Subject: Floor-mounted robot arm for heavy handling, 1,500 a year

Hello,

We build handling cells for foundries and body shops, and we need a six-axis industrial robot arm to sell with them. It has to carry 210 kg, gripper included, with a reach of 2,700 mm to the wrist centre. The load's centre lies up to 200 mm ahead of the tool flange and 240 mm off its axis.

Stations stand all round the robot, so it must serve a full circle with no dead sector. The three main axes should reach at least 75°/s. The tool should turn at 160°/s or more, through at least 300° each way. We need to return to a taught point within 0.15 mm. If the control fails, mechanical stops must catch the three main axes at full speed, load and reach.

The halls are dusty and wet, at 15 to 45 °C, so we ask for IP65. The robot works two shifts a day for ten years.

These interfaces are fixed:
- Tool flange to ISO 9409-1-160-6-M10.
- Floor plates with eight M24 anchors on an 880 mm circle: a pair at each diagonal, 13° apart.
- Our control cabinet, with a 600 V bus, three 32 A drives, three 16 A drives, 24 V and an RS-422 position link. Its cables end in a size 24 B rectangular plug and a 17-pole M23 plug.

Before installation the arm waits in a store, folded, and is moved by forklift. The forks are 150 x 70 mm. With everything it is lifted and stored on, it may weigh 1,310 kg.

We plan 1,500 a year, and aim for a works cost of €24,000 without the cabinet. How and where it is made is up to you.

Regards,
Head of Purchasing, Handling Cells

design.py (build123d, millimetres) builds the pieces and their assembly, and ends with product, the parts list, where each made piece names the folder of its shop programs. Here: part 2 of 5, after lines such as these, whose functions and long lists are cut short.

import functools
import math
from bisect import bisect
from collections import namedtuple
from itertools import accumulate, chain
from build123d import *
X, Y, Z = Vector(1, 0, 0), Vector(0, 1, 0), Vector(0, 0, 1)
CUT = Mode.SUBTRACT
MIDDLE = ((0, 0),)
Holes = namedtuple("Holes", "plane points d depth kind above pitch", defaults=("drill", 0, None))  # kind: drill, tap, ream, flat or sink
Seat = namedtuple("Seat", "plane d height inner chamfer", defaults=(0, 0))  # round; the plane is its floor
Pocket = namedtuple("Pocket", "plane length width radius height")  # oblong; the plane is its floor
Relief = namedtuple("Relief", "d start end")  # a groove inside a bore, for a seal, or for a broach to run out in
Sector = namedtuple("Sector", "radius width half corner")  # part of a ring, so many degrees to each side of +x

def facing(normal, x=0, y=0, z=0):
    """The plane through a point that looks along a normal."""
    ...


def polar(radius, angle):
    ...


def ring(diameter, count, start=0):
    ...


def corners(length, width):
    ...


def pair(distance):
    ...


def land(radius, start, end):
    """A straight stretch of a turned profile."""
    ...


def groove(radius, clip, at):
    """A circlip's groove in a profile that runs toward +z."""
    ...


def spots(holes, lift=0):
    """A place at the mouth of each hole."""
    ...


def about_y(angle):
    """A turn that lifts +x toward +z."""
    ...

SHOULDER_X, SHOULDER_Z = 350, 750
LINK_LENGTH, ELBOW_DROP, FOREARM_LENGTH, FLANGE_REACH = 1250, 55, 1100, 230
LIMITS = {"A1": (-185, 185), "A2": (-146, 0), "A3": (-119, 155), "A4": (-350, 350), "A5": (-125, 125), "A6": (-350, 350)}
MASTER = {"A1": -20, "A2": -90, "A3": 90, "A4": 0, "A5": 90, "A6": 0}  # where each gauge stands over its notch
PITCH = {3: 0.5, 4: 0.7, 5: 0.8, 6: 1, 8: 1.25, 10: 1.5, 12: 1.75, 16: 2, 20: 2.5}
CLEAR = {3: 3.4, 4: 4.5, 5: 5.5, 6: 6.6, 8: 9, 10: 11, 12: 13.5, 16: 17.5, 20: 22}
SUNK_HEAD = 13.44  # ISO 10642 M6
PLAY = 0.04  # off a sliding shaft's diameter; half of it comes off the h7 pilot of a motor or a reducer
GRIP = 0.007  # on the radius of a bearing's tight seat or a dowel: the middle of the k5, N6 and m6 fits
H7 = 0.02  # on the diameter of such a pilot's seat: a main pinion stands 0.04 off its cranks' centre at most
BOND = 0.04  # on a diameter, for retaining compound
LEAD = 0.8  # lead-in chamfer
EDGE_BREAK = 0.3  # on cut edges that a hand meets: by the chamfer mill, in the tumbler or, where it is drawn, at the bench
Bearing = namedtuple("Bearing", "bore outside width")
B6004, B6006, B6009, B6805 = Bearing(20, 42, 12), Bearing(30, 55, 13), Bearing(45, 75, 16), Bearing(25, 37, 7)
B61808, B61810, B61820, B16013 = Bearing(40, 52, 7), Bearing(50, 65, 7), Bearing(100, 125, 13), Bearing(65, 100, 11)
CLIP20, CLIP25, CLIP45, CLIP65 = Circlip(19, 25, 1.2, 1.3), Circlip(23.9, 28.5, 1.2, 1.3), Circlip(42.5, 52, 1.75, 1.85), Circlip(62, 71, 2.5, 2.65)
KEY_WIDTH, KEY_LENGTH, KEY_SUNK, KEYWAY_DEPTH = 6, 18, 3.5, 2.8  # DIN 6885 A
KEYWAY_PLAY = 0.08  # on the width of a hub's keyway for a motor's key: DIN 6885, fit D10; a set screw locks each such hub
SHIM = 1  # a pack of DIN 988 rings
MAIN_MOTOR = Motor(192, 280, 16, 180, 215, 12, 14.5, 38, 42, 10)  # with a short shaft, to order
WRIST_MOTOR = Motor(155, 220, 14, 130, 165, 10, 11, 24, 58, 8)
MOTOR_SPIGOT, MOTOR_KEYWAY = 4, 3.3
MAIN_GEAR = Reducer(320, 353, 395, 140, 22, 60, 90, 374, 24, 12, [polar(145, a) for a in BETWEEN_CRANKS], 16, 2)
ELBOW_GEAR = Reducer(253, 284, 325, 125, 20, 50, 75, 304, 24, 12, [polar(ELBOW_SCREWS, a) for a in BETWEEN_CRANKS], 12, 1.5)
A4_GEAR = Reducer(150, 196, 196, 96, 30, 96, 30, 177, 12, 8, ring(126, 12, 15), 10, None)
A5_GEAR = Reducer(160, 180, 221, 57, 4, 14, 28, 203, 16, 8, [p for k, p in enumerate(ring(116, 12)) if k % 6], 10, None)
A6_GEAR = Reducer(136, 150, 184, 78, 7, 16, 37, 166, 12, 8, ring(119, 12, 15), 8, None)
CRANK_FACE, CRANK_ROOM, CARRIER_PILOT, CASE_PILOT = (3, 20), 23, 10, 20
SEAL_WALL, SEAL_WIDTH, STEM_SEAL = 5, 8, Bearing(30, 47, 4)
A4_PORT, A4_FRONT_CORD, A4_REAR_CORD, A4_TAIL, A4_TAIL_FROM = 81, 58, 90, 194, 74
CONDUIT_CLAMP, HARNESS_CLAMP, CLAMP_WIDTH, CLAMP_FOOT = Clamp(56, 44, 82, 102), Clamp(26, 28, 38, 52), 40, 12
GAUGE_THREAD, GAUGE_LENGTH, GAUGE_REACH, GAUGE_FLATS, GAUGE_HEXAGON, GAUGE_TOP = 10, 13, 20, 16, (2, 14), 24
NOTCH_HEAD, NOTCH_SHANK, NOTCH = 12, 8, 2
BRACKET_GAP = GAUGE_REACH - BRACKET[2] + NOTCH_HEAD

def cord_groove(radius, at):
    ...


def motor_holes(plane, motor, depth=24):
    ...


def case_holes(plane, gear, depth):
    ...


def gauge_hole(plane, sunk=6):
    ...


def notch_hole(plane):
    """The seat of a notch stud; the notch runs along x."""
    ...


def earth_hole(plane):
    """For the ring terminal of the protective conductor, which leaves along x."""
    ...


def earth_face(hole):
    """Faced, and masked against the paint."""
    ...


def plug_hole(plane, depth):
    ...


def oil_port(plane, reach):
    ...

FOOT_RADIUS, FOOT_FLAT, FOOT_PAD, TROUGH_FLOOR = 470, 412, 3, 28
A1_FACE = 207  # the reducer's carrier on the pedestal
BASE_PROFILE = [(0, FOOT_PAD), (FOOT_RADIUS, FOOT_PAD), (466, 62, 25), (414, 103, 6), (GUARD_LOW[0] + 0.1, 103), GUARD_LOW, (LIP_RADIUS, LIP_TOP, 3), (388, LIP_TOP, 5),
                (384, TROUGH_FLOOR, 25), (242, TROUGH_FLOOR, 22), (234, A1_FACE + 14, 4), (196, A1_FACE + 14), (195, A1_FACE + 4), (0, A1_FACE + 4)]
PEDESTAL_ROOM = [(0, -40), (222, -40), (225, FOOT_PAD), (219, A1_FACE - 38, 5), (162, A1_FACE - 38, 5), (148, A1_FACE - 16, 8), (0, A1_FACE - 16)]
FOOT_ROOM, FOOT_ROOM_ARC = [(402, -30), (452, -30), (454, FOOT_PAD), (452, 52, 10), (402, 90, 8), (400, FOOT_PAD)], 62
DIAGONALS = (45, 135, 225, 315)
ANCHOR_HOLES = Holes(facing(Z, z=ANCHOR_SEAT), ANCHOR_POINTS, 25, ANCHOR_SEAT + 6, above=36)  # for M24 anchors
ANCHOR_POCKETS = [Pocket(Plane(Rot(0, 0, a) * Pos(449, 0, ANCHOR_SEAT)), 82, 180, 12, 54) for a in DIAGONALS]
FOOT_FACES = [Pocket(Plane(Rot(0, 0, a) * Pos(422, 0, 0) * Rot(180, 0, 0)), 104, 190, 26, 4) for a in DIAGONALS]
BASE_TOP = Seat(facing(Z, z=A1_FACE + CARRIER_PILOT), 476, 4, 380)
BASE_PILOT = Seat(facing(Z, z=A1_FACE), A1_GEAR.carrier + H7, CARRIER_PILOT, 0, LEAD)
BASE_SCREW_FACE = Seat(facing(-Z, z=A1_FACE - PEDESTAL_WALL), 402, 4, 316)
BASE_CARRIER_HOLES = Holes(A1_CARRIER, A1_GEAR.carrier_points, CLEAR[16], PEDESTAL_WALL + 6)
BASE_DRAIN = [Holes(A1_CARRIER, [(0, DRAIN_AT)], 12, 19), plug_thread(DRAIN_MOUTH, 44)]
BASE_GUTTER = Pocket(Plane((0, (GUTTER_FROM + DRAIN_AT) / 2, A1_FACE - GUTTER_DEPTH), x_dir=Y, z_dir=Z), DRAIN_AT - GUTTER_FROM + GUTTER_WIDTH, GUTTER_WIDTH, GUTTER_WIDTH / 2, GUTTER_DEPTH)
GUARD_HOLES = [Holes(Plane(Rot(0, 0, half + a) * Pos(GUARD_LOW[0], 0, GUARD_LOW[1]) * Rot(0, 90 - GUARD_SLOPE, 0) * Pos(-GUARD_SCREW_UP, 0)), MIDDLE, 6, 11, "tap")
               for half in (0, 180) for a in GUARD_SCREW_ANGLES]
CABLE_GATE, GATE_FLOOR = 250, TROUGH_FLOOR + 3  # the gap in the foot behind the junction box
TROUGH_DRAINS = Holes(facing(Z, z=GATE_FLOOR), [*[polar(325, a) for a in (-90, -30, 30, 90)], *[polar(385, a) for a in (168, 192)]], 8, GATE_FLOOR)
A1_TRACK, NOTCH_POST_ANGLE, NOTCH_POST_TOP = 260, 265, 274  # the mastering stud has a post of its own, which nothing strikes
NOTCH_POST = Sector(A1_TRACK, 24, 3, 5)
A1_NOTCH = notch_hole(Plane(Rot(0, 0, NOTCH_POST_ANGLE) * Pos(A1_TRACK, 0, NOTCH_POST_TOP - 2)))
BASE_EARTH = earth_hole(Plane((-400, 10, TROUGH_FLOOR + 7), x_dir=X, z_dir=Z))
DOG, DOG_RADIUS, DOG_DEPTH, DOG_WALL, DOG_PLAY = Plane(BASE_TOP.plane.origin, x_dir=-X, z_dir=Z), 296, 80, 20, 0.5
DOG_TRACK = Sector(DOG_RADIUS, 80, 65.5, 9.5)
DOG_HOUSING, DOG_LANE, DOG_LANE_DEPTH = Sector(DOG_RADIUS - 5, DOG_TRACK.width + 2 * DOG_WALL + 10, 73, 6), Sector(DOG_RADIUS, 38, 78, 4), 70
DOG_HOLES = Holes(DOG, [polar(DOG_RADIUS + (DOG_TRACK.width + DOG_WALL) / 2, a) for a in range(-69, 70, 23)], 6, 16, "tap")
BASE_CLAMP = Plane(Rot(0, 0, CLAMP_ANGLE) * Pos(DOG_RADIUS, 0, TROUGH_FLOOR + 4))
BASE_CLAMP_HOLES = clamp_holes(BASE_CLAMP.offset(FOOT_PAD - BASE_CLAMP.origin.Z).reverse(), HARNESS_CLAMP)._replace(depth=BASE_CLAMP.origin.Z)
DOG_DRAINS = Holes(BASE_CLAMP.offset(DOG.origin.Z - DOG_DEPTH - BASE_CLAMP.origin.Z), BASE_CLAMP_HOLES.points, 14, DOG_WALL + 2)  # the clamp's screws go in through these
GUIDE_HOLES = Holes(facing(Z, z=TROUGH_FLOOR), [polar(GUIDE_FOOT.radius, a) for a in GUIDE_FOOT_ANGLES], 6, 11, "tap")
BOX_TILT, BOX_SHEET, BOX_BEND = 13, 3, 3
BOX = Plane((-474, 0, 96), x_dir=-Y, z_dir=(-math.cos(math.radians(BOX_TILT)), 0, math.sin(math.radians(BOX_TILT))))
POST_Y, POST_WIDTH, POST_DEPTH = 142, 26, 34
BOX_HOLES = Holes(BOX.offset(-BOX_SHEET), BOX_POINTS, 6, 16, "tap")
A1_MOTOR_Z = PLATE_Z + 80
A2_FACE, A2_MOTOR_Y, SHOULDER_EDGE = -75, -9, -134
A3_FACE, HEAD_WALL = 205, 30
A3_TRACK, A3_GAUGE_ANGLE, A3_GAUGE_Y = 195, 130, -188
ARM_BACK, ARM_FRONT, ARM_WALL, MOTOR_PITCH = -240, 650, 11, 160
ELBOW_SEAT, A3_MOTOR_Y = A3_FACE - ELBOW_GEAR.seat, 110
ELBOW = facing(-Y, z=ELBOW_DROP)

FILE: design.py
GEAR_DRUM = [(0, 56), (150, 56), (172, 70, 10), (168, ELBOW_SEAT + 4), (0, ELBOW_SEAT + 4)]
GEAR_DRUM_ROOM = [(0, 76), (136, 76), (138, ELBOW_SEAT + 5), (0, ELBOW_SEAT + 5)]
MOTOR_DRUM = [(0, -82), (146, -82), (160, -90), (154, -150, 6), (0, -150)]
MOTOR_DRUM_ROOM = [(0, -70), (84, -70), (86, -A3_MOTOR_Y - 4), (138, -A3_MOTOR_Y - 4), (141, -151), (0, -151)]
BULKHEAD, BELT_ROOM = (70, 104), (12, 28, 102, 430)  # from the motors' face; the room's depths, width and height
STOP_ANGLE = sum(LIMITS["A3"]) / 2  # the middle of the sector that the link never enters
STOP_SPREAD, STOP_ALONG, STOP_OFF, STOP_END, STOP_WALL = 180 - (LIMITS["A3"][1] - LIMITS["A3"][0]) / 2, 235, 140, 278, 22
# The buffer lug thickens towards its root, and inboard of the link's sweep widens into the forearm
STOP_LEG, STOP_ROOT, STOP_ROOT_WALL, STOP_FLARE = 122, 166, 38, 36
STOP_FAIRING = [(28, -10), (STOP_LEG + 2, STOP_ROOT + 4), (200, STOP_ROOT + 4), (200, -10)]  # cut off its upper leg: along the leg, and outward
# Inside, a pad ties the lug to the reducer's drum, and a rib over the drive shafts ties it to the far wall and feeds it in the mould
STOP_BED, STOP_BED_SIZE = Plane(Rot(36, 0, 0) * Pos(230, 0, 110) * Rot(0, 188, 0)), (220, 200, 30, 70)
STOP_RIB, STOP_RIB_X = [(-140, 64), (44, 38, 40), (74, -10, 20), (140, -10), (140, 200), (-140, 200)], (210, 260)  # y, z
STOP_APEX = STOP_OFF / math.sin(math.radians(STOP_SPREAD))
ELBOW_BUFFERS = [Plane(Pos(0, 0, ELBOW_DROP) * about_y(STOP_ANGLE + s * STOP_SPREAD) * Pos(STOP_ALONG, -250, -s * STOP_OFF) * Rot(90 - s * 90, 0, 0)) for s in (1, -1)]
HOLDER_AT, HOLDER_FOOT, HOLDER_EARS = 292, 8, [(-20, 48), (-20, -48)]
HOLDER = Plane(Pos(0, 0, ELBOW_DROP) * about_y(STOP_ANGLE) * Pos(HOLDER_AT, -STOP_END) * Rot(90, 0, 0))
ARM_BALL = Plane(Pos(14, -10, 36) * Rot(0, 0, -40) * Rot(0, 50, 0))
HOLDER_FACE = Pocket(Plane(HOLDER.location * Pos(-36, 0)), 140, 210, 26, 3)
HOLDER_HOLES = Holes(HOLDER, HOLDER_EARS, 8, 14, "tap")
ELBOW_FACE = Seat(ELBOW.offset(ELBOW_SEAT), 344, 4, 260)
ELBOW_PILOT = Seat(ELBOW.offset(78), ELBOW_GEAR.pilot + H7, ELBOW_SEAT - 78, 268, LEAD)
ELBOW_HOLES = case_holes(ELBOW_FACE.plane, ELBOW_GEAR, 29)
STEADY_FACE = Seat(ELBOW.offset(74), 88, 3)
STEADY_BORE = Seat(ELBOW.offset(74 - B6006.width), B6006.outside - 2 * GRIP, B6006.width, 0, 0.5)
STEADY_HOLE = Seat(ELBOW.offset(54), STEM_SEAL.outside, 7, 0, 0.3)
STEADY_KEEPERS = Holes(STEADY_FACE.plane, pair(67), 6, 10, "tap")  # two washers keep the steady bearing in its seat, which lets go of it when warm
A3_MOTOR = facing(Y, 0, A3_MOTOR_Y, ELBOW_DROP)
A3_MOTOR_FACE = Seat(A3_MOTOR, 270, 4, 164)
A3_MOTOR_BORE = Seat(A3_MOTOR.offset(-29), MAIN_MOTOR.pilot + H7, 29, 164, LEAD)
A3_MOTOR_HOLES = motor_holes(A3_MOTOR, MAIN_MOTOR, 32)
WRIST_MOTORS = {name: facing(-X, ARM_BACK, 0, row * MOTOR_PITCH) for name, row in (("A4", -1), ("A5", 1), ("A6", 0))}
ARM_BACK_FACE = Pocket(WRIST_MOTORS["A6"], 220, 560, 26, 4)
BELT_SHIFT = 3  # the A4 and A5 motors slide this far each way in their slots, to take up and to tension their belts
WRIST_MOTOR_BORES = [Seat(plane.offset(-BELT_ROOM[1] - 1), WRIST_MOTOR.pilot + (H7 if name == "A6" else 2 * BELT_SHIFT), BELT_ROOM[1] + 1, 118, LEAD) for name, plane in WRIST_MOTORS.items()]
WRIST_MOTOR_HOLES = [motor_holes(plane, WRIST_MOTOR, 20) for plane in WRIST_MOTORS.values()]
HUB_BEARINGS_AT = BULKHEAD[0] + 2
BULKHEAD_FACE = Seat(WRIST_MOTORS["A6"].offset(-HUB_BEARINGS_AT), 129.4, 3, 80)
BULKHEAD_BORE = Seat(BULKHEAD_FACE.plane.offset(-2 * B16013.width), B16013.outside, 2 * B16013.width, 86, 0.5)
BULKHEAD_HOLES = Holes(BULKHEAD_FACE.plane, ring(111, 4, 45), 6, 15, "tap")
ARM_FRONT_FACE = Seat(facing(X, ARM_FRONT), 260, 4, 180)
ARM_FRONT_BORE = Seat(facing(X, ARM_FRONT - 40), A4_GEAR.pilot + H7, 40, 184, LEAD)
ARM_TAIL_BORE = Seat(facing(X, ARM_FRONT - 62), A4_TAIL + H7, 62 - ARM_FRONT_BORE.height, 184, LEAD)
WRIST_POINTS = ring(220, 16, 11.25)
ARM_FRONT_HOLES = Holes(ARM_FRONT_FACE.plane, WRIST_POINTS, 10, 25, "tap")
ARM_EARTH = earth_hole(Plane((116, A3_MOTOR_Y, 30), x_dir=Z, z_dir=Y))
ARM_POSTS = [Plane(Pos(0, 0, ELBOW_DROP) * about_y(32) * Pos(157.5, 110) * Rot(0, 0, 5) * Rot(0, 90, 0)), Plane((-150, 96, 150), x_dir=(4, 0, -3), z_dir=Y), facing(Y, -205, 92, -20)]
A3_NOTCH = notch_hole(Plane(Pos(0, 0, ELBOW_DROP) * about_y(A3_GAUGE_ANGLE + MASTER["A3"]) * facing(-Y, A3_TRACK, A3_GAUGE_Y + GAUGE_REACH + NOTCH_HEAD).location))
A4_BRACKET = Plane((703, 122, 0), x_dir=-X, z_dir=Y)
BELT_PORTS = [plug_hole(facing(Y, x, y, s * MOTOR_PITCH / 2), 14) for x, y, s in ((-203, 91, 1), (-187, 93, -1))]  # for the belt tension meter's probe

# ---------------------------------------------------------------- drives of the wrist

BELT_PITCH, BELT_WIDTH, BELT_BACK, BELT_CORD, PULLEY_WIDTH, GROOVE, GROOVE_SUNK, TIP_RADIUS = 8, 20, 2.4, 0.686, 24, 2.7, 0.7, 0.8  # HTD 8M
ARM_PULLEY_TEETH, WRIST_PULLEY_TEETH, WRIST_BELT_SPAN, FLANGED_WIDTH = 36, 26, 216, 22


def pulley_radius(teeth):
    return teeth * BELT_PITCH / (2 * math.pi) - BELT_CORD


def groove_centres(teeth):
    """The centres of the groove on +x and of the rounded tooth tip beside it."""
    sunk, tip = pulley_radius(teeth) - GROOVE_SUNK, pulley_radius(teeth) - TIP_RADIUS
    x = (sunk ** 2 + tip ** 2 - (GROOVE + TIP_RADIUS) ** 2) / (2 * sunk)
    return Vector(sunk, 0), Vector(x, math.sqrt(tip ** 2 - x ** 2))


# Drive shafts: a tube with a splined end welded into each mouth; bore is the ends', back and front are the collars' faces
Shaft = namedtuple("Shaft", "outside wall mouth bore module teeth back front")
A4_SHAFT, A5_SHAFT, A6_SHAFT = Shaft(42, 3, None, 32, 1, 40, -50, 596), Shaft(30, 5, 25, 20.5, 1, 28, -94, 740), Shaft(16, 2.5, 11.5, 0, 0.8, 17, -138, 800)
SPLINE, SPLINE_NECK, SPLINE_PLAY, HUB_SPLINE, COLLAR, SPIGOT, END_FLOAT = 24, 14, 0.04, 42, 20, 12, 0.75  # the ends are welded in a length jig, and each shaft floats 1.5 between its hubs
A6_NOSE = 5  # it ends the A6 shaft's float on the floor of the small hub
# They go in through the splined ends once the A5 shaft is welded, phosphated and washed, and are pushed out the same way. Oil-tolerant retaining compound is fed to each by a hole in the tube.
# The A6 shaft is straightened, ground and hard-chromed after welding; its ends, centred in reamed mouths, pass the bushes with 0.4 a side.
STEADY_BUSH, A6_GROUND = Bearing(A6_SHAFT.outside, A5_SHAFT.outside - 2 * A5_SHAFT.wall - BOND, 16), A6_SHAFT.outside - 0.06
STEADY_AT = [A6_SHAFT.back + (A6_SHAFT.front - A6_SHAFT.back) * k // 3 for k in (1, 2)]
STEADY_FEEDS = [Holes(facing(X, A5_SHAFT.outside / 2, 0, x - A5_SHAFT.back - COLLAR - END_FLOAT), MIDDLE, 3, A5_SHAFT.wall + 1) for x in STEADY_AT]


def spline_bore(shaft):
    """The radius that is bored before the spline is broached."""
    return round(shaft.module * (shaft.teeth - 1.6), 1) / 2


def spline_tip(shaft):
    return shaft.module * (shaft.teeth / 2 + 1)


def journal(bearing):
    """The radius of a k5 shaft seat."""
    return bearing.bore / 2 + GRIP


def nest(bearing):
    """The radius of an H7 seat, into which an outer ring slides."""
    return bearing.outside / 2


def spline_end_profile(shaft):
    outer, neck, tip = spline_tip(shaft), shaft.module * (shaft.teeth / 2 - 1.25) - 0.2, SPLINE_NECK + SPLINE
    spigot = (shaft.mouth - PLAY / 2) / 2 if shaft.mouth else shaft.outside / 2 - shaft.wall - 0.1
    nose = [(shaft.bore / 2, tip)] if shaft.bore else [*land(neck, tip, tip + A6_NOSE - 1), (neck - 1, tip + A6_NOSE), (0, tip + A6_NOSE)]
    return [(shaft.bore / 2, -COLLAR - SPIGOT), (spigot - 0.5, -COLLAR - SPIGOT), (spigot, 0.5 - COLLAR - SPIGOT), (spigot, -COLLAR), (outer, -COLLAR), (outer, 0), (neck, 0),
            (neck, SPLINE_NECK), (outer, SPLINE_NECK), (outer, tip - 1), (outer - 1, tip), *nose]


# Pulleys and coupling behind the elbow; z from the motors' face
A5_BELT_AT, A4_BELT_AT = 14, 42
ARM_PULLEY = pulley_radius(ARM_PULLEY_TEETH)
COUPLING_END, A5_HUB_END, A4_HUB_END = (shaft.back - ARM_BACK for shaft in (A6_SHAFT, A5_SHAFT, A4_SHAFT))
NOSE_BEARING_AT = 132
NOSE_SEAT_END = NOSE_BEARING_AT + B61808.width + 1  # this bearing floats; the rear one is bonded in, and locates
RIM, RIM_SEAT = Bearing(71.3, 96, 1.5), 35.5  # flanges that keep the belts on the middle pulleys


def flanged(start):
    return [*land(RIM_SEAT, start - RIM.width, start), *land(ARM_PULLEY, start, start + FLANGED_WIDTH), *land(RIM_SEAT, start + FLANGED_WIDTH, start + FLANGED_WIDTH + RIM.width)]


MOTOR_PULLEY_LENGTH = A4_BELT_AT + PULLEY_WIDTH - A5_BELT_AT
MOTOR_PULLEY_PROFILE = [(12, 0.5), (12.5, 0), (ARM_PULLEY - 1, 0), *land(ARM_PULLEY, 1, PULLEY_WIDTH - 1), (ARM_PULLEY - 1, PULLEY_WIDTH), *land(22, PULLEY_WIDTH, MOTOR_PULLEY_LENGTH - 1),
                        (21, MOTOR_PULLEY_LENGTH), (12.5, MOTOR_PULLEY_LENGTH), (12, MOTOR_PULLEY_LENGTH - 0.5)]
MOTOR_PULLEY_SCREW = Holes(facing(-X, -22, 0, 34), MIDDLE, 6, 13, "tap")
COUPLING_FLOOR = WRIST_MOTOR.shaft_length + 4
COUPLING_PROFILE = [(12, 14.5), (12.5, 14), (19, 14), (19, COUPLING_END - 1), (18, COUPLING_END), *land(spline_bore(A6_SHAFT), COUPLING_END, COUPLING_FLOOR), (12, COUPLING_FLOOR)]
COUPLING_RELIEF = Relief(32, 50, COUPLING_FLOOR)
COUPLING_SCREW = Holes(facing(-X, -19, 0, 36), MIDDLE, 6, 10, "tap")
A5_PULLEY_PROFILE = [(20.5, A5_BELT_AT - RIM.width), *flanged(A5_BELT_AT), *land(27, A5_BELT_AT + FLANGED_WIDTH + RIM.width, A4_BELT_AT),
                     *land(journal(B61810), A4_BELT_AT, 52), *land(24.5, 53, 112), *land(21.5, 115, NOSE_BEARING_AT), *land(journal(B61808), NOSE_BEARING_AT, A5_HUB_END - 1), (19, A5_HUB_END),
                     *land(spline_bore(A5_SHAFT), A5_HUB_END, COUPLING_END + 3), (20.5, COUPLING_END + 3)]
A4_CLIP_AT = HUB_BEARINGS_AT + 2 * B16013.width
A4_PULLEY_PROFILE = [(33, A4_BELT_AT - RIM.width), *flanged(A4_BELT_AT), *land(35, HUB_BEARINGS_AT - 6, HUB_BEARINGS_AT),
                     (journal(B16013), HUB_BEARINGS_AT), *groove(journal(B16013), CLIP65, A4_CLIP_AT), (journal(B16013), 106), *land(31, 108, A4_HUB_END - 1), (30, A4_HUB_END),
                     *land(spline_bore(A4_SHAFT), A4_HUB_END, A5_HUB_END + 3), *land(24, A5_HUB_END + 3, NOSE_SEAT_END),
                     *land(nest(B61808), NOSE_SEAT_END, NOSE_BEARING_AT - 2), *land(26.5, NOSE_BEARING_AT - 3, 54), *land(30, 51, A4_BELT_AT + B61810.width),
                     *land(nest(B61810) + BOND / 2, A4_BELT_AT + B61810.width, A4_BELT_AT - RIM.width + 0.5)]

# Input pinions of the main axes; z from the motor's face
Pinion = namedtuple("Pinion", "reach module stem")
PINION_BORE, BACKLASH, HOB_RUN_OUT = MAIN_MOTOR.shaft_length + 1, 0.1, 17
PINION_RELIEF = Relief(46, PINION_BORE - 6, PINION_BORE)
PINION_SCREW = Holes(facing(-X, -31, 0, 24), MIDDLE, 8, 16, "tap")
A1_PINION = Pinion(A1_MOTOR_Z - A1_FACE, MAIN_GEAR.module, 38)
A2_PINION = Pinion(A2_MOTOR_Y - A2_FACE + CRANK_ROOM, MAIN_GEAR.module, 38)
A3_PINION = Pinion(A3_MOTOR_Y + A3_FACE, ELBOW_GEAR.module, B6006.bore - PLAY / 2)  # its stem slides through seal and steady bearing

# Mitre gears, bought as ground pairs; z from the apex toward the gear's back. Their Zerol teeth are drawn straight
# Each is keyed and pressed on. Shims are moved between its back and the shaft's circlip to set the contact pattern, and 0.08 of backlash a pair.
Bevel = namedtuple("Bevel", "teeth face seat")
BEVEL_MODULE, BEVEL_BACKLASH, BEVEL_LENGTH, BEVEL_KEY, BEVEL_HEAD = 3, 0.04, 15, 14, 3
SMALL_BEVEL, LARGE_BEVEL, LARGE_BORE = Bevel(18, 10, 36), Bevel(30, 14, 54), 50
OUTER_BEARING_END, PULLEY_AT, SHAFT_END, PULLEY_BORE = 118, 123, 147.6, 18
GUIDE, GUIDE_DISC = 1.5, 71  # a steel disc is clamped to each side of a wrist pulley
KEYSEAT = Pocket(Plane((PULLEY_BORE / 2 - KEY_SUNK, 0, PULLEY_AT + GUIDE + FLANGED_WIDTH / 2), x_dir=Z, z_dir=X), KEY_LENGTH, KEY_WIDTH, KEY_WIDTH / 2, KEY_SUNK)
END_HOLE = Holes(facing(Z, z=SHAFT_END), MIDDLE, 6, 15, "tap")
PULLEY_SEAT = [((PULLEY_BORE - PLAY / 2) / 2, PULLEY_AT), ((PULLEY_BORE - PLAY / 2) / 2, SHAFT_END - 0.3), (PULLEY_BORE / 2 - 0.3, SHAFT_END), (0, SHAFT_END)]
CROSS_X = FOREARM_LENGTH - WRIST_BELT_SPAN
LARGE_HUB_END, SMALL_HUB_END = CROSS_X - A5_SHAFT.front, CROSS_X - A6_SHAFT.front
LARGE_HUB_CLIP, SMALL_HUB_BEARINGS = 110, (38, 45, 52)
SMALL_HUB_CLIP = SMALL_HUB_BEARINGS[-1] + B6805.width
# A lip seal behind the first bearing of each shaft, or behind all three of the small hub's, keeps the oil from the belts and the drive tubes
CARTRIDGE_SEAL, SLEEVE_SEAL, HUB_SEAL, SEAL_GAP = Bearing(20, 36, 7), Bearing(45, 68, 8), Bearing(25, 33, 4), 3
WRIST_PULLEY = pulley_radius(WRIST_PULLEY_TEETH)
WRIST_PULLEY_PROFILE = [(9, 0.5), (9.5, 0), (WRIST_PULLEY, 0), (WRIST_PULLEY, FLANGED_WIDTH), (9.5, FLANGED_WIDTH), (9, FLANGED_WIDTH - 0.5)]


def cone_distance(bevel):
    return bevel.teeth * BEVEL_MODULE / math.sqrt(2)


def bevel_rim(bevel):
    """The blank's toothed rim, from under the roots at the toe, over the tips, to under the roots at the heel."""
    heel = cone_distance(bevel)
    toe = 1 - bevel.face / heel
    at = lambda height, k: (round(k * (heel + height) / math.sqrt(2), 2), round(k * (heel - height) / math.sqrt(2), 2))
    return [at(-1.4 * BEVEL_MODULE, toe), at(BEVEL_MODULE, toe), at(BEVEL_MODULE, 1), at(-2.6 * BEVEL_MODULE, 1)]


def bevel_front(bevel):
    return bevel.seat - SHIM - BEVEL_LENGTH


def bevel_keyseat(bevel, bore=B6004.bore):
    return Pocket(Plane((bore / 2 - KEY_SUNK, 0, bevel_front(bevel) + BEVEL_LENGTH / 2), x_dir=Z, z_dir=X), BEVEL_KEY, KEY_WIDTH, KEY_WIDTH / 2, KEY_SUNK)


def bevel_shaft_profile(bevel):
    front, seat = bevel_front(bevel), journal(B6004)
    return [(0, front - BEVEL_HEAD), *land(12, front - BEVEL_HEAD, front), (seat, front), *groove(seat, CLIP20, OUTER_BEARING_END + SHIM), (seat, PULLEY_AT - 0.5), (9.8, PULLEY_AT), *PULLEY_SEAT]


SMALL_FRONT, LARGE_FRONT, SMALL_HUB_FLOOR = bevel_front(SMALL_BEVEL), bevel_front(LARGE_BEVEL), SMALL_HUB_END - SPLINE_NECK - SPLINE - A6_NOSE
# The small hub's spline is 22 long, 1.4 times its size, and the relief holds its chips twice over
SMALL_HUB_RELIEF, SMALL_HUB_MOUTH = Relief(16, SMALL_HUB_FLOOR, SMALL_HUB_FLOOR + 8), SMALL_HUB_END - SPLINE_NECK + 1
SMALL_HUB_PROFILE = [(0, SMALL_FRONT - BEVEL_HEAD), (9.5, SMALL_FRONT - BEVEL_HEAD), (journal(B6004), SMALL_FRONT - BEVEL_HEAD + 0.5), *groove(journal(B6004), CLIP20, SMALL_FRONT - CLIP20.slot),
                     (journal(B6004), SMALL_BEVEL.seat), *land(14, SMALL_BEVEL.seat, SMALL_HUB_BEARINGS[0]), (journal(B6805), SMALL_HUB_BEARINGS[0]), *groove(journal(B6805), CLIP25, SMALL_HUB_CLIP),
                     (journal(B6805), SMALL_HUB_END - 1), (11.5, SMALL_HUB_END), *land(SMALL_HUB_RELIEF.d / 2, SMALL_HUB_END, SMALL_HUB_MOUTH),
                     *land(spline_bore(A6_SHAFT), SMALL_HUB_MOUTH, SMALL_HUB_FLOOR), (0, SMALL_HUB_FLOOR)]
HUB_NEST = nest(B6805) + BOND / 2
LARGE_HUB_PROFILE = [(HUB_NEST, LARGE_FRONT - BEVEL_HEAD + 0.5), (19, LARGE_FRONT - BEVEL_HEAD), *land(28, LARGE_FRONT - BEVEL_HEAD, LARGE_FRONT), *land(LARGE_BORE / 2 + 2 * GRIP, LARGE_FRONT, LARGE_FRONT + BEVEL_LENGTH - 0.2),
                     (journal(B6009), LARGE_FRONT + BEVEL_LENGTH - 0.2), *groove(journal(B6009), CLIP45, LARGE_HUB_CLIP + SHIM), (journal(B6009), 116), *land(21, 118, LARGE_HUB_END - 1), (20, LARGE_HUB_END),
                     *land(spline_bore(A5_SHAFT), LARGE_HUB_END, LARGE_HUB_END - 41), *land(HUB_SEAL.outside / 2, LARGE_HUB_END - 41, SMALL_HUB_CLIP), (HUB_NEST, SMALL_HUB_CLIP)]

# Bearing cartridges; z from the apex of the gear that each carries
Cartridge = namedtuple("Cartridge", "nose body flange seat circle")
SMALL_CARTRIDGE, LARGE_CARTRIDGE = Cartridge(SMALL_BEVEL.seat, 62, 100, 93, 80), Cartridge(LARGE_BEVEL.seat, 98, 126, 104, 112)
CARTRIDGE_SUNK, CARTRIDGE_CORD = 7, 10


def cartridge_profile(c):
    body, end, inner = (c.body - PLAY) / 2, OUTER_BEARING_END, nest(B6004)
    rim = journal(B61820) if c.flange == B61820.bore else c.flange / 2
    return [(inner, c.nose + 0.5), (inner + 0.5, c.nose), (body - 3, c.nose), (body, c.nose + 5), *cord_groove(body, c.seat - CARTRIDGE_CORD), (body, c.seat), (rim, c.seat), (rim, end - LEAD), (rim - LEAD, end),
            (inner + 0.5, end), (inner, end - 0.5), (inner, end - B6004.width), *land(CARTRIDGE_SEAL.outside / 2, end - B6004.width, c.nose + B6004.width), (inner, c.nose + B6004.width)]


def cartridge_holes(c):
    top, points = facing(Z, z=OUTER_BEARING_END), ring(c.circle, 4, 45)
    return [Holes(top, points, CLEAR[6], OUTER_BEARING_END - c.seat + 1), Holes(top, points, 11, CARTRIDGE_SUNK, "flat")]


def cartridge_threads(apex, c):
    return Holes(apex.offset(c.seat), ring(c.circle, 4, 45), 6, 15, "tap")


# ---------------------------------------------------------------- wrist; x along A4 from the elbow

HOUSING_LENGTH, A4_FACE, NECK_X = 40, 696, 692
A4_CARRIER = facing(-X, A4_FACE)
HOUSING_RECESS = A4_FACE - A4_GEAR.seat - ARM_FRONT
HOUSING_PROFILE = [(98, LEAD), (98 + LEAD, 0), (120, 0), (121, 1), (121, HOUSING_LENGTH - 12), (106, HOUSING_LENGTH), (77, HOUSING_LENGTH), (77, HOUSING_RECESS), (98, HOUSING_RECESS)]
HOUSING_SUNK = 14
HOUSING_HOLES = [Holes(facing(Z, z=HOUSING_LENGTH), WRIST_POINTS, 17.5, HOUSING_SUNK, "flat"), Holes(facing(Z, z=HOUSING_LENGTH - HOUSING_SUNK), WRIST_POINTS, CLEAR[10], HOUSING_LENGTH - HOUSING_SUNK + 1)]
HOUSING_THREADS = case_holes(facing(-Z, z=HOUSING_RECESS), A4_GEAR, 17)
A4_PORTS = [oil_port(facing(s * Z, A4_FACE - A4_PORT, 0, s * 123), 26) for s in (1, -1)]  # in the forearm
SLEEVE_END, SLEEVE_COLLAR, SLEEVE_CORD = CROSS_X - A4_FACE, 5, 172
SLEEVE_PROFILE = [(nest(B6009), 54.5), (38, LARGE_BEVEL.seat), (46, LARGE_BEVEL.seat), (49 - PLAY / 2, 59), *cord_groove(49 - PLAY / 2, SLEEVE_CORD), (49 - PLAY / 2, SLEEVE_END - SLEEVE_COLLAR),
                  *land(52, SLEEVE_END - SLEEVE_COLLAR, SLEEVE_END), *land(41, SLEEVE_END, LARGE_HUB_CLIP + 4), *land(nest(B6009), LARGE_HUB_CLIP, LARGE_HUB_CLIP - B6009.width),
                  *land(SLEEVE_SEAL.outside / 2, LARGE_HUB_CLIP - B6009.width, LARGE_BEVEL.seat + B6009.width), (nest(B6009), LARGE_BEVEL.seat + B6009.width)]
NECK_PROFILE = [(0, NECK_X - 3), (101, NECK_X - 3), (101, 760, 400), (90, CROSS_X), (0, CROSS_X)]
FLUTE_CIRCLE, FLUTE_PROFILE = 222, [(0, NECK_X - 4), (13, NECK_X - 4), (12, 756, 40), (8, 772), (0, 772)]  # a flute in the neck for each of the housing's screws
WRIST_SIDE, FORK_GAP, A5_FACE, THROAT = 121, 97, 95, 102
WRIST_SECTIONS = [(-WRIST_SIDE - 3, 78, 84), (-66, 89, 93), (0, 94, 96), (66, 89, 93), (WRIST_SIDE + 3, 78, 84)]  # across, radius at the rear, radius at the front
WRIST_INPUT = facing(-X, CROSS_X)
A5_CROSS, A6_CROSS = facing(-Y, CROSS_X), facing(Y, CROSS_X)
A5_PIVOT, A6_PIVOT = facing(-Y, FOREARM_LENGTH), facing(Y, FOREARM_LENGTH)
NECK_FACE = Seat(facing(-X, NECK_X), 214, 3, 86)
NECK_PILOT = Seat(A4_CARRIER, A4_GEAR.carrier + H7, A4_FACE - NECK_X, 86, 0.5)
NECK_COLLAR = Seat(A4_CARRIER.offset(-SLEEVE_COLLAR), 107, SLEEVE_COLLAR, 86)
NECK_BORE = Seat(A4_CARRIER.offset(-82), 98, 82 - SLEEVE_COLLAR, 86, LEAD)
NECK_HOLES = Holes(A4_CARRIER, A4_GEAR.carrier_points, 10, 28, "tap")
GEAR_ROOM = [(0, -56), (12, -56, 10), (54, -2, 20), (54, 108), (45, 108), (45, 250), (0, 250)]  # its cone leaves 14 of iron behind the bumpers' blind holes
WRIST_SIDES = [Pocket(facing(s * Y, CROSS_X + WRIST_BELT_SPAN / 2 + 6, s * WRIST_SIDE), 420, 200, 26, 3) for s in (-1, 1)]
CROSS_SEATS = [(Seat(apex.offset(c.seat), c.flange + 1, WRIST_SIDE - c.seat, c.body - 10), Seat(apex.offset(start), c.body, c.seat - start, c.body - 10, LEAD), cartridge_threads(apex, c))
               for apex, c, start in ((A5_CROSS, LARGE_CARTRIDGE, 24), (A6_CROSS, SMALL_CARTRIDGE, 30))]
CHEEK_SUNK = 11
CHEEK_HOLES = [Holes(A5_PIVOT.offset(WRIST_SIDE), A5_GEAR.carrier_points, CLEAR[10], 31), Holes(A5_PIVOT.offset(WRIST_SIDE), A5_GEAR.carrier_points, 17.5, CHEEK_SUNK, "flat"),
               Holes(A5_PIVOT.offset(WRIST_SIDE), MIDDLE, 28, 31)]
CHEEK_DOWELS = Holes(A5_PIVOT.offset(WRIST_SIDE), pair(116), 10, 31, "ream")  # a round dowel and a diamond pin locate the A5 reducer's carrier
# A bearing in the near cheek takes the A5 belt's pull, 24 from the belt's middle; its seat is bored in one holding with the dowels' holes, and its outer ring floats
INPUT_BEARING_AT = OUTER_BEARING_END - B6004.width
INPUT_BEARING_SEAT = Seat(A5_PIVOT.offset(INPUT_BEARING_AT - 2), 2 * nest(B6004), WRIST_SIDE - INPUT_BEARING_AT + 2, 0, 0.5)
CHEEK_BOSS = 146
CHEEK_BEARING_AT = 102

CHEEK_BORES = [Seat(A6_PIVOT.offset(CHEEK_BEARING_AT), 2 * nest(B61820), WRIST_SIDE - CHEEK_BEARING_AT, 0, LEAD), Seat(A6_PIVOT.offset(FORK_GAP - 1), 118, CHEEK_BEARING_AT - FORK_GAP + 1)]
BUMPER, BUMPER_ALONG = (20, THROAT - 92.5), 130
BUMPER_HOLES = [Holes(Plane(Pos(FOREARM_LENGTH, 0) * Rot(0, a, 0) * Pos(BUMPER_ALONG, 0, -math.copysign(THROAT, a)) * Rot(0 if a > 0 else 180, 0, 0)), MIDDLE, 6, 13, "tap") for a in LIMITS["A5"]]
LID_RADII, LID_HEIGHT, LID_WALL, LID_DRAFT, LID_EDGE, LID_SUNK, LID_BOSS = (77, 83), 40, 4, 8, 16, 16, 11
LID_GASKET, LID_GAP = 1.5, 1.2  # free and squeezed
LID_POINTS = [(x, s * y) for x, y in ((40, 64), (152, 66), (WRIST_BELT_SPAN + 49, 50)) for s in (-1, 1)]
LID_HOLES = [Holes(facing(Z, z=LID_HEIGHT), LID_POINTS, 10, LID_SUNK, "flat"), Holes(facing(Z, z=LID_HEIGHT - LID_SUNK), LID_POINTS, CLEAR[5], LID_HEIGHT - LID_SUNK + 1)]
LID_THREADS = [Holes(apex.offset(WRIST_SIDE), LID_POINTS, 5, 14, "tap") for apex in (A5_CROSS, A6_CROSS)]
# Each wrist belt is tensioned by a roller on an eccentric hub, turned with a key and clamped by its screw; it takes up 8 mm of the belt's length
ROLLER, ROLLER_HUB, ROLLER_RISE, ECCENTRIC, BELT_BEND = Bearing(25, 72, 22), 26.5, 3.5, 5, 23.5
ROLLER_AT = (WRIST_BELT_SPAN / 2, (WRIST_BELT_SPAN / 2 * math.sin(math.radians(BELT_BEND)) - WRIST_PULLEY - BELT_BACK - ROLLER.outside / 2) / math.cos(math.radians(BELT_BEND)))
ROLLER_THREADS = [Holes(apex.offset(WRIST_SIDE), [(ROLLER_AT[0] - ECCENTRIC, ROLLER_AT[1])], 8, 12, "tap") for apex in (A5_CROSS, A6_CROSS)]
WRIST_PLUGS = [plug_hole(facing(s * Z, 830, 0, s * 90), 40) for s in (1, -1)]
A4_NOTCH = notch_hole(A4_BRACKET.offset(-BRACKET_GAP))
A5_TRACK, A5_GAUGE_Y = 102, 114  # an ear under the far cheek
A5_GAUGE = gauge_hole(Plane(Pos(FOREARM_LENGTH, 0) * Rot(0, MASTER["A5"], 0) * facing(Y, A5_TRACK, A5_GAUGE_Y).location))

# Swing frame; from the wrist centre, x along A6
SWING_HALF, SWING_NECK, A6_FACE = 93, 92, 202
A6_SEAT = A6_FACE - A6_GEAR.seat
SWING_PROFILE = [(0, -70), (111, -70), (114, -40, 200), (102, 50, 120), (70, SWING_HALF + 3), (0, SWING_HALF + 3)]
SWING_CROSS, SWING_AXIS = facing(Y), facing(X)
A5_CARRIER, A6_CARRIER = facing(Y, y=-A5_FACE), facing(-X, A6_FACE)
A5_SEAT = facing(-Y, y=A5_GEAR.seat - A5_FACE)
SWING_NEAR = [Seat(A5_SEAT, A5_GEAR.flange + 4, SWING_HALF - A5_FACE + A5_GEAR.seat, 166), Seat(A5_SEAT.offset(-30), A5_GEAR.pilot + H7, 30, 0, LEAD), case_holes(A5_SEAT, A5_GEAR, 23)]
SWING_FAR = [Seat(SWING_CROSS.offset(SWING_HALF), 160, 3, 50), Seat(SWING_CROSS.offset(30), SMALL_CARTRIDGE.body, SWING_HALF - 30, 50, LEAD), cartridge_threads(SWING_CROSS, SMALL_CARTRIDGE)]
SWING_FRONT = [Seat(facing(X, A6_SEAT), 196, 3, 130), Seat(facing(X, 123), A6_GEAR.pilot + H7, A6_SEAT - 123, 90, LEAD), Seat(facing(X, SMALL_CARTRIDGE.seat), SMALL_CARTRIDGE.flange + 1, 30, 50),
               Seat(facing(X, 30), SMALL_CARTRIDGE.body, SMALL_CARTRIDGE.seat - 30, 50, LEAD), cartridge_threads(SWING_AXIS, SMALL_CARTRIDGE), case_holes(facing(X, A6_SEAT), A6_GEAR, 17)]
# The A5 reducer shares its oil with the last mitre pair; the A6 reducer has a room of its own
SWING_PORTS = [*[oil_port(facing(s * Z, z=s * 110), 68) for s in (1, -1)], *[oil_port(Plane(Rot(a, 0, 0) * Pos(117, 0, SWING_NECK)), 44) for a in (-50, -130)]]
A5_NOTCH = notch_hole(facing(Y, A5_TRACK, A5_GAUGE_Y - GAUGE_REACH - NOTCH_HEAD))
A6_BRACKET = Plane((A6_FACE + 10, 121, 0), x_dir=-X, z_dir=Y)
INPUT_PLUG, DOWEL_SUNK = 24, 14  # the A5 input shaft's and the dowels' seats in the reducer
INPUT_FROM, INPUT_MOUTH = A5_FACE - INPUT_PLUG + 1, A5_FACE - 1  # the screw draws the shaft's collar onto the mouth; its tip stays off the floor
INPUT_SHAFT_PROFILE = [(3.3, INPUT_FROM), (8.5, INPUT_FROM), *land(PULLEY_SEAT[0][0], INPUT_FROM + 0.5, INPUT_MOUTH), *land(13, INPUT_MOUTH, INPUT_BEARING_AT), (journal(B6004), INPUT_BEARING_AT),
                       *groove(journal(B6004), CLIP20, OUTER_BEARING_END + SHIM), (journal(B6004), PULLEY_AT - 0.5), (9.8, PULLEY_AT), *PULLEY_SEAT[:3], (3.3, SHAFT_END)]
INPUT_KEYSEAT = KEYSEAT._replace(plane=Plane((PULLEY_BORE / 2 - KEY_SUNK, 0, (INPUT_FROM + INPUT_MOUTH) / 2), x_dir=Z, z_dir=X))

# Tool flange to ISO 9409-1-160-6-M10; z from the A6 carrier's face
FLANGE_FACE, FLANGE_RIM = FLANGE_REACH - A6_FACE, 102
FLANGE_PROFILE = [(0, 0), (A6_GEAR.carrier / 2, 0), (A6_GEAR.carrier / 2, -5.5), (A6_GEAR.carrier / 2 + 0.5, -6), (FLANGE_RIM - 2, -6), (FLANGE_RIM, -4), (FLANGE_RIM, FLANGE_FACE - 8.5),
                  (FLANGE_RIM - 0.5, FLANGE_FACE - 8), (100, FLANGE_FACE - 8), (100, FLANGE_FACE - 1), (99, FLANGE_FACE), (50.5, FLANGE_FACE), (50, FLANGE_FACE - 0.5), (50, FLANGE_FACE - 10), (0, FLANGE_FACE - 10)]
FLANGE_TOP, FLANGE_SUNK, TOOL_CIRCLE = facing(Z, z=FLANGE_FACE), 10, 160
FLANGE_HOLES = [Holes(FLANGE_TOP, A6_GEAR.carrier_points, CLEAR[8], FLANGE_FACE + 1), Holes(FLANGE_TOP, A6_GEAR.carrier_points, 14, FLANGE_SUNK, "flat"),
                Holes(FLANGE_TOP, ring(TOOL_CIRCLE, 6), 10, 17, "tap"), Holes(FLANGE_TOP, [(0, TOOL_CIRCLE / 2)], 10, 12, "ream")]
A6_NOTCH = notch_hole(Plane(facing(X, A6_FACE).location.inverse() * A6_BRACKET.offset(-BRACKET_GAP).location))

# ================================================================ features


def outline(points):
    """A flat face through corners (x, y) or (x, y, radius)."""
    flat, turns = [Vector(p[0], p[1]) for p in points], []
    for k, (corner, given) in enumerate(zip(flat, points)):
        if len(given) < 3:
            turns.append((corner,))
            continue
        back, on = (flat[k - 1] - corner).normalized(), (flat[(k + 1) % len(flat)] - corner).normalized()
        half = math.radians(back.get_angle(on)) / 2
        leg = given[2] / math.tan(half)
        turns.append((corner + back * leg, corner + (back + on).normalized() * given[2] * (1 / math.sin(half) - 1), corner + on * leg))
    edges = []
    for turn, following in zip(turns, turns[1:] + turns[:1]):
        if len(turn) == 3:
            edges.append(Edge.make_three_point_arc(*turn))
        if (following[0] - turn[-1]).length > 1e-6:
            edges.append(Edge.make_line(turn[-1], following[0]))
    return Face(Wire(edges))


def oblong(length, width, radius=0):
    return outline([(*p, radius) if radius else p for p in corners(length, width)])


def sector(size, grow=0):
    half = size.half + math.degrees(grow / size.radius)
    inner, outer = ([polar(size.radius + s * (size.width / 2 + grow), s * a) for a in (-half, 0, half)] for s in (-1, 1))
    face = Face(Wire([Edge.make_three_point_arc(*outer), Edge.make_line(outer[2], inner[0]), Edge.make_three_point_arc(*inner), Edge.make_line(inner[2], outer[0])]))
    return face.fillet_2d(size.corner + grow, face.vertices())


def two_rounds(first, second, distance):
    """The face round a circle at the origin and one further along x."""
    lean = math.degrees(math.acos((first - second) / distance))
    a, b = [Vector(*polar(first, s * lean)) for s in (1, -1)], [Vector(*polar(second, s * lean)) + X * distance for s in (1, -1)]
    return Face(Wire([Edge.make_three_point_arc(a[0], (-first, 0), a[1]), Edge.make_line(a[1], b[1]),
                      Edge.make_three_point_arc(b[1], (distance + second, 0), b[0]), Edge.make_line(b[0], a[0])]))


def turned(profile, plane=Plane.XY, mode=Mode.ADD, start=0, arc=360):
    """Revolves a profile of (radius, height) about the plane's normal."""
    revolve(plane.location * Rot(0, 0, start) * Rot(90, 0, 0) * outline(profile), Axis(plane.origin, plane.z_dir), arc, mode=mode)


def prism(face, start, end, plane=Plane.XY, mode=Mode.ADD):
    extrude(plane.offset(start) * face, end - start, dir=plane.z_dir, mode=mode)


def rod(diameter, start, end, plane=Plane.XY, mode=Mode.ADD, points=MIDDLE):
    add([plane.location * Pos(x, y, start) * Solid.make_cylinder(diameter / 2, end - start) for x, y in points], mode=mode)


def sleeve(bore, outside, start, end, plane=Plane.XY, mode=Mode.ADD):
    turned([(bore / 2, start), (outside / 2, start), (outside / 2, end), (bore / 2, end)], plane, mode)


def pad(plane, length, width, radius, depth, draft=3, mode=Mode.ADD):
    """A drafted boss whose top lies on the plane."""
    grow = depth * math.tan(math.radians(draft))
    loft([plane.offset(-depth) * oblong(length + 2 * grow, width + 2 * grow, radius + grow), plane * oblong(length, width, radius)], ruled=True, mode=mode)


def curved_pad(plane, size, depth, draft=3, mode=Mode.ADD):
    loft([plane.offset(-depth) * sector(size, depth * math.tan(math.radians(draft))), plane * sector(size)], ruled=True, mode=mode)


def boss(plane, radius, depth, stock=3, mode=Mode.ADD):
    """A round drafted boss, to be faced down to the plane."""
    turned([(0, stock), (radius, stock), (radius + 0.06 * (depth + stock), -depth), (0, -depth)], plane, mode)


def drilling(holes):
    """The drill's diameter and its full depth."""
    if holes.kind == "tap":
        pitch = holes.pitch or PITCH[holes.d]
        return round(holes.d - pitch + 0.01, 1), holes.depth + 1.6 * pitch
    return (holes.d - (0.3 if holes.d <= 13 else 0.5), holes.depth + 1) if holes.kind == "ream" else (holes.d, holes.depth)


def flat_bottomed(holes):
    return holes.kind == "flat" or drilling(holes)[0] > 25


def cutter(feature):
    """The room that a machined feature takes out."""
    if isinstance(feature, Pocket):
        return [Solid.extrude(feature.plane * oblong(*feature[1:4]), feature.plane.z_dir * (feature.height + 0.5))]
    r = feature.d / 2
    if isinstance(feature, Seat):
        top, c = feature.height + 0.5, feature.chamfer
        profile, places = [(0, 0), (r, 0), *([(r, feature.height - c), (r + c + 0.5, top)] if c else [(r, top)]), (0, top)], [feature.plane.location]
    else:
        drill, depth = drilling(feature)
        core = [(drill / 2, -feature.depth), (drill / 2, -depth)] if depth > feature.depth else []
        mouth = [(SUNK_HEAD / 2 + 0.5, 0.5), (r, r - SUNK_HEAD / 2)] if feature.kind == "sink" else [(r, feature.above + 0.5)]
        profile = [(0, feature.above + 0.5), *mouth, (r, -feature.depth), *core, (0, -depth - 0.3 * drill * (not flat_bottomed(feature)))]
        places = spots(feature)
    shape = Solid.revolve(Plane.XZ * outline(profile), 360, Axis.Z)
    return [place * shape for place in places]


def machine(*features):
    add([room for feature in features for room in cutter(feature)], mode=CUT, clean=False)


def flank(module, teeth, radius, backlash):
    """Half the angle that an involute tooth takes up at a radius."""
    involute = lambda a: math.tan(a) - a
    base = module * teeth / 2 * math.cos(math.radians(20))
    return math.degrees((math.pi / 2 - backlash / module) / teeth + involute(math.radians(20)) - involute(math.acos(min(base / radius, 1))))


def gear_face(module, teeth, backlash, start=0):
    """Involute teeth, the first one's middle at the start angle."""
    radii = [module * (teeth / 2 + h) for h in (-1.25, 0, 1)]
    flanks = [[polar(r, start + 360 * k / teeth + side * flank(module, teeth, r, backlash)) for r in radii[::-side]] for k in range(teeth) for side in (-1, 1)]
    return Face(Wire([edge for this, following in zip(flanks, flanks[1:] + flanks[:1]) for edge in (Edge.make_three_point_arc(*this), Edge.make_line(this[-1], following[0]))]))


def cut_teeth(module, teeth, backlash, start, end):
    blank = Wire.make_circle(module * (teeth / 2 + 1.5))
    prism(Face(blank, [gear_face(module, teeth, backlash).outer_wire()]), start, end, mode=CUT)


def spline_outline(shaft):
    """The broached profile of a hub: straight flanks that touch the shaft's at the pitch circle."""
    half = lambda r: math.degrees((math.pi / 4 * shaft.module + 0.01 - (r - shaft.module * shaft.teeth / 2) * math.tan(math.radians(20 - 90 / shaft.teeth))) / r)
    radii = [spline_bore(shaft) + 0.03, spline_tip(shaft) + 0.1]
    return [polar(r, 360 * k / shaft.teeth + side * half(r)) for k in range(shaft.teeth) for side in (-1, 1) for r in radii[::-side]]


def motor_keyway(motor):
    """The width of the keyway in a hub on a motor's shaft, and its reach from the axis."""
    return motor.key + KEYWAY_PLAY, motor.shaft / 2 + MOTOR_KEYWAY


def keyway(width, reach, start, end):
    prism(Pos(reach / 2, 0) * oblong(reach, width), start, end, mode=CUT)


def pulley_grooves(teeth, start, end):
    centre, tip = groove_centres(teeth)
    inward, outward = (centre - tip).normalized(), tip.normalized()
    left = [tip + way.normalized() * TIP_RADIUS for way in (inward, inward + outward, inward * 0.1 + outward)] + [tip + outward * 2]
    right = [Vector(p.X, -p.Y) for p in left]
    slot = Face(Wire([Edge.make_three_point_arc(right[0], centre - X * GROOVE, left[0]), Edge.make_three_point_arc(*left[:3]),
                      *Wire.make_polygon([*left[2:], *right[:1:-1]], close=False).edges(), Edge.make_three_point_arc(*right[2::-1])]))
    extrude([Pos(0, 0, start) * Rot(0, 0, 360 * k / teeth) * slot for k in range(teeth)], end - start, dir=Z, mode=CUT)


def bevel_gap(bevel):
    """One flank of a tooth gap on the back cone, from the root up: (across, height over the pitch cone)."""
    teeth, radius = bevel.teeth * math.sqrt(2), cone_distance(bevel)
    spots_ = [polar(radius + h * BEVEL_MODULE, 180 / teeth - flank(BEVEL_MODULE, teeth, radius + h * BEVEL_MODULE, BEVEL_BACKLASH)) for h in (-1.2, 0, 1.25)]
    return [(across, out - radius) for out, across in spots_]


def bevel_teeth(bevel):
    """Straight teeth, with a gap on +x."""
    sections = []
    for k in (0.95 - bevel.face / cone_distance(bevel), 1.05):
        at = lambda across, height: Vector((cone_distance(bevel) + height) / math.sqrt(2), across, (cone_distance(bevel) - height) / math.sqrt(2)) * k
        left, right = ([at(s * across, height) for across, height in bevel_gap(bevel)] for s in (1, -1))
        sections.append(Wire([Edge.make_three_point_arc(*left), Edge.make_line(left[2], right[2]), Edge.make_three_point_arc(*right[::-1]), Edge.make_line(right[0], left[0])]))
    gap = Solid.make_loft(sections, ruled=True)
    add([Rot(0, 0, 360 * k / bevel.teeth) * gap for k in range(bevel.teeth)], mode=CUT)


def section(x, y0, y1, z0, z1, n, mid, slope):
    """The outline across X at x: y0 to y1 wide at height mid, z0 to z1 high. n: 2 an ellipse, 6 nearly square. Both halves lean in from mid by the draft."""
    y, half, edges = (y0 + y1) / 2, (y1 - y0) / 2, []
    for high, power in zip((z1 - mid, z0 - mid), n):
        lean = slope * abs(high)
        turns = [k * math.pi / 400 for k in range(401)]
        rise = [abs(math.sin(t)) ** (2 / power) if 0 < k < 400 else 0 for k, t in enumerate(turns)]
        fine = [(x, y + (half - lean * r) * math.copysign(abs(math.cos(t)) ** (2 / power), math.cos(t)), mid + high * r) for t, r in zip(turns, rise)]
        run = [0, *accumulate(map(math.dist, fine, fine[1:]))]
        steps = [(bisect(run, s := run[-1] * k / 12) - 1, s) for k in range(1, 12)]
        points = [Vector(fine[0]), *(Vector(fine[i]) + (Vector(fine[i + 1]) - fine[i]) * ((s - run[i]) / (run[i + 1] - run[i])) for i, s in steps), Vector(fine[-1])]
        ways = [Vector(0, -lean, way * high).normalized() * (run[-1] / 12) for way in (1, -1)]
        edges.append(Edge.make_spline(points, ways, parameters=list(range(13)), scale=False))
    return Wire(edges)


def even(rows, count=18):
    """Rows at even steps, on curves that pass through the given ones and never overshoot them."""
    flat = [(*r[:5], *(r[5] if isinstance(r[5], tuple) else (r[5], r[5])), r[6]) for r in rows]
    steps = [b[0] - a[0] for a, b in zip(flat, flat[1:])]
    rates = [[(v - u) / h for u, v in zip(a, b)] for a, b, h in zip(flat, flat[1:], steps)]
    slopes = [rates[0], *([2 * p * q / (p + q) if p * q > 0 else 0 for p, q in zip(a, b)] for a, b in zip(rates, rates[1:])), rates[-1]]
    out = []
    for i in range(count):
        s, k = i * sum(steps) / (count - 1), 0
        while k < len(steps) - 1 and s > steps[k]:
            s, k = s - steps[k], k + 1
        t, h = s / steps[k], steps[k]
        r = [(1 + 2 * t) * (1 - t) ** 2 * a + t * (1 - t) ** 2 * h * p + t * t * (3 - 2 * t) * b + t * t * (t - 1) * h * q for a, b, p, q in zip(flat[k], flat[k + 1], slopes[k], slopes[k + 1])]
        out.append((*r[:5], (r[5], r[6]), r[7]))
    return out


def body(rows, plane, wall=0, draft=0):
    """A smooth solid along the plane's x through rows (x, y0, y1, z0, z1, fullness, widest line); with a wall, the room inside it."""
    rows = [(x, y0 + wall, y1 - wall, z0 + wall, z1 - wall, n, mid) for x, y0, y1, z0, z1, n, mid in even(rows)]
    return Solid.make_loft([plane * section(*row, math.tan(math.radians(draft))) for row in rows])


# ================================================================ castings, with their machining stock


@functools.cache
def base_casting():
    with BuildPart() as part:
        turned(BASE_PROFILE)
        for s in (-1, 1):
            prism(outline([(s * (FOOT_FLAT + 3), -10), (s * (FOOT_FLAT - 1), 140), (s * 500, 140), (s * 500, -10)]), -400, 400, Plane.YZ, CUT)
        turned(PEDESTAL_ROOM, mode=CUT)
        turned(FOOT_ROOM, mode=CUT, start=-FOOT_ROOM_ARC / 2, arc=FOOT_ROOM_ARC)
        pad(facing(-Z, -430, 0, GATE_FLOOR), 160, CABLE_GATE - 10, 8, 130, 2, CUT)
        pad(facing(-Z, -470, 0, 20), 100, CABLE_GATE - 14, 8, 20, 2, CUT)
        for s in (-1, 1):
            face = BOX.offset(-BOX_SHEET)
            back = lambda z: face.origin.X + (z - face.origin.Z) * math.tan(math.radians(BOX_TILT))
            loft([Pos(back(z) + depth / 2, s * POST_Y, z) * oblong(depth, POST_WIDTH + grow, 3) for z, depth, grow in ((FOOT_PAD, POST_DEPTH + 54, 9), (193, POST_DEPTH, 0))], ruled=True)
        for a in DIAGONALS:
            pad(Plane(Rot(0, 0, a) * Pos(422, 0, -4) * Rot(180, 0, 0)), 72, 150, 20, FOOT_PAD + 5, 6)
        pad(BASE_CLAMP, HARNESS_CLAMP.screws + 24, CLAMP_WIDTH + 4, 10, 13)
        boss(BASE_EARTH.plane, 10, 6)
        # post of the mastering stud, with its web
        post = Rot(0, 0, NOTCH_POST_ANGLE)
        curved_pad(Plane(post * Pos(0, 0, NOTCH_POST_TOP)), NOTCH_POST, NOTCH_POST_TOP - TROUGH_FLOOR + 2, 1.2)
        pad(Plane(post * Pos(A1_TRACK - 17, 0, A1_FACE + 6)), 26, 16, 4, A1_FACE + 8 - TROUGH_FLOOR, 1.2)
        # housing of the stop dog
        curved_pad(DOG.offset(BASE_TOP.height), DOG_HOUSING, BASE_TOP.height + DOG_DEPTH + DOG_WALL, 1.2)
        for size, depth in ((Sector(DOG_RADIUS, DOG_TRACK.width - 11, DOG_TRACK.half - 1, 6), DOG_DEPTH - 3), (DOG_LANE, DOG_LANE_DEPTH)):
            curved_pad(DOG.offset(-depth).reverse(), size, depth + 6, 1.5, CUT)
    return part.part


def make_base_frame():
    with BuildPart() as part:
        add(base_casting())
        machine(*FOOT_FACES, *ANCHOR_POCKETS)
        chamfer(part.edges(Select.NEW), EDGE_BREAK)
        machine(BASE_SCREW_FACE, BASE_DRAIN[0], ANCHOR_HOLES)
        machine(BASE_TOP, BASE_PILOT, BASE_CARRIER_HOLES, BASE_CLAMP_HOLES, *A1_NOTCH, earth_face(BASE_EARTH), BASE_EARTH)
        machine(BASE_GUTTER)
        prism(sector(DOG_HOUSING, 2), 0, BASE_TOP.height + 1, DOG, CUT)
        prism(sector(DOG_TRACK), -DOG_DEPTH, 1, DOG, CUT)
        machine(DOG_HOLES, DOG_DRAINS)
        machine(*GUARD_HOLES, GUIDE_HOLES, BOX_HOLES, TROUGH_DRAINS, BASE_DRAIN[1])
    return part.part


SHOULDER = facing(Y, SHOULDER_X, 0, SHOULDER_Z)
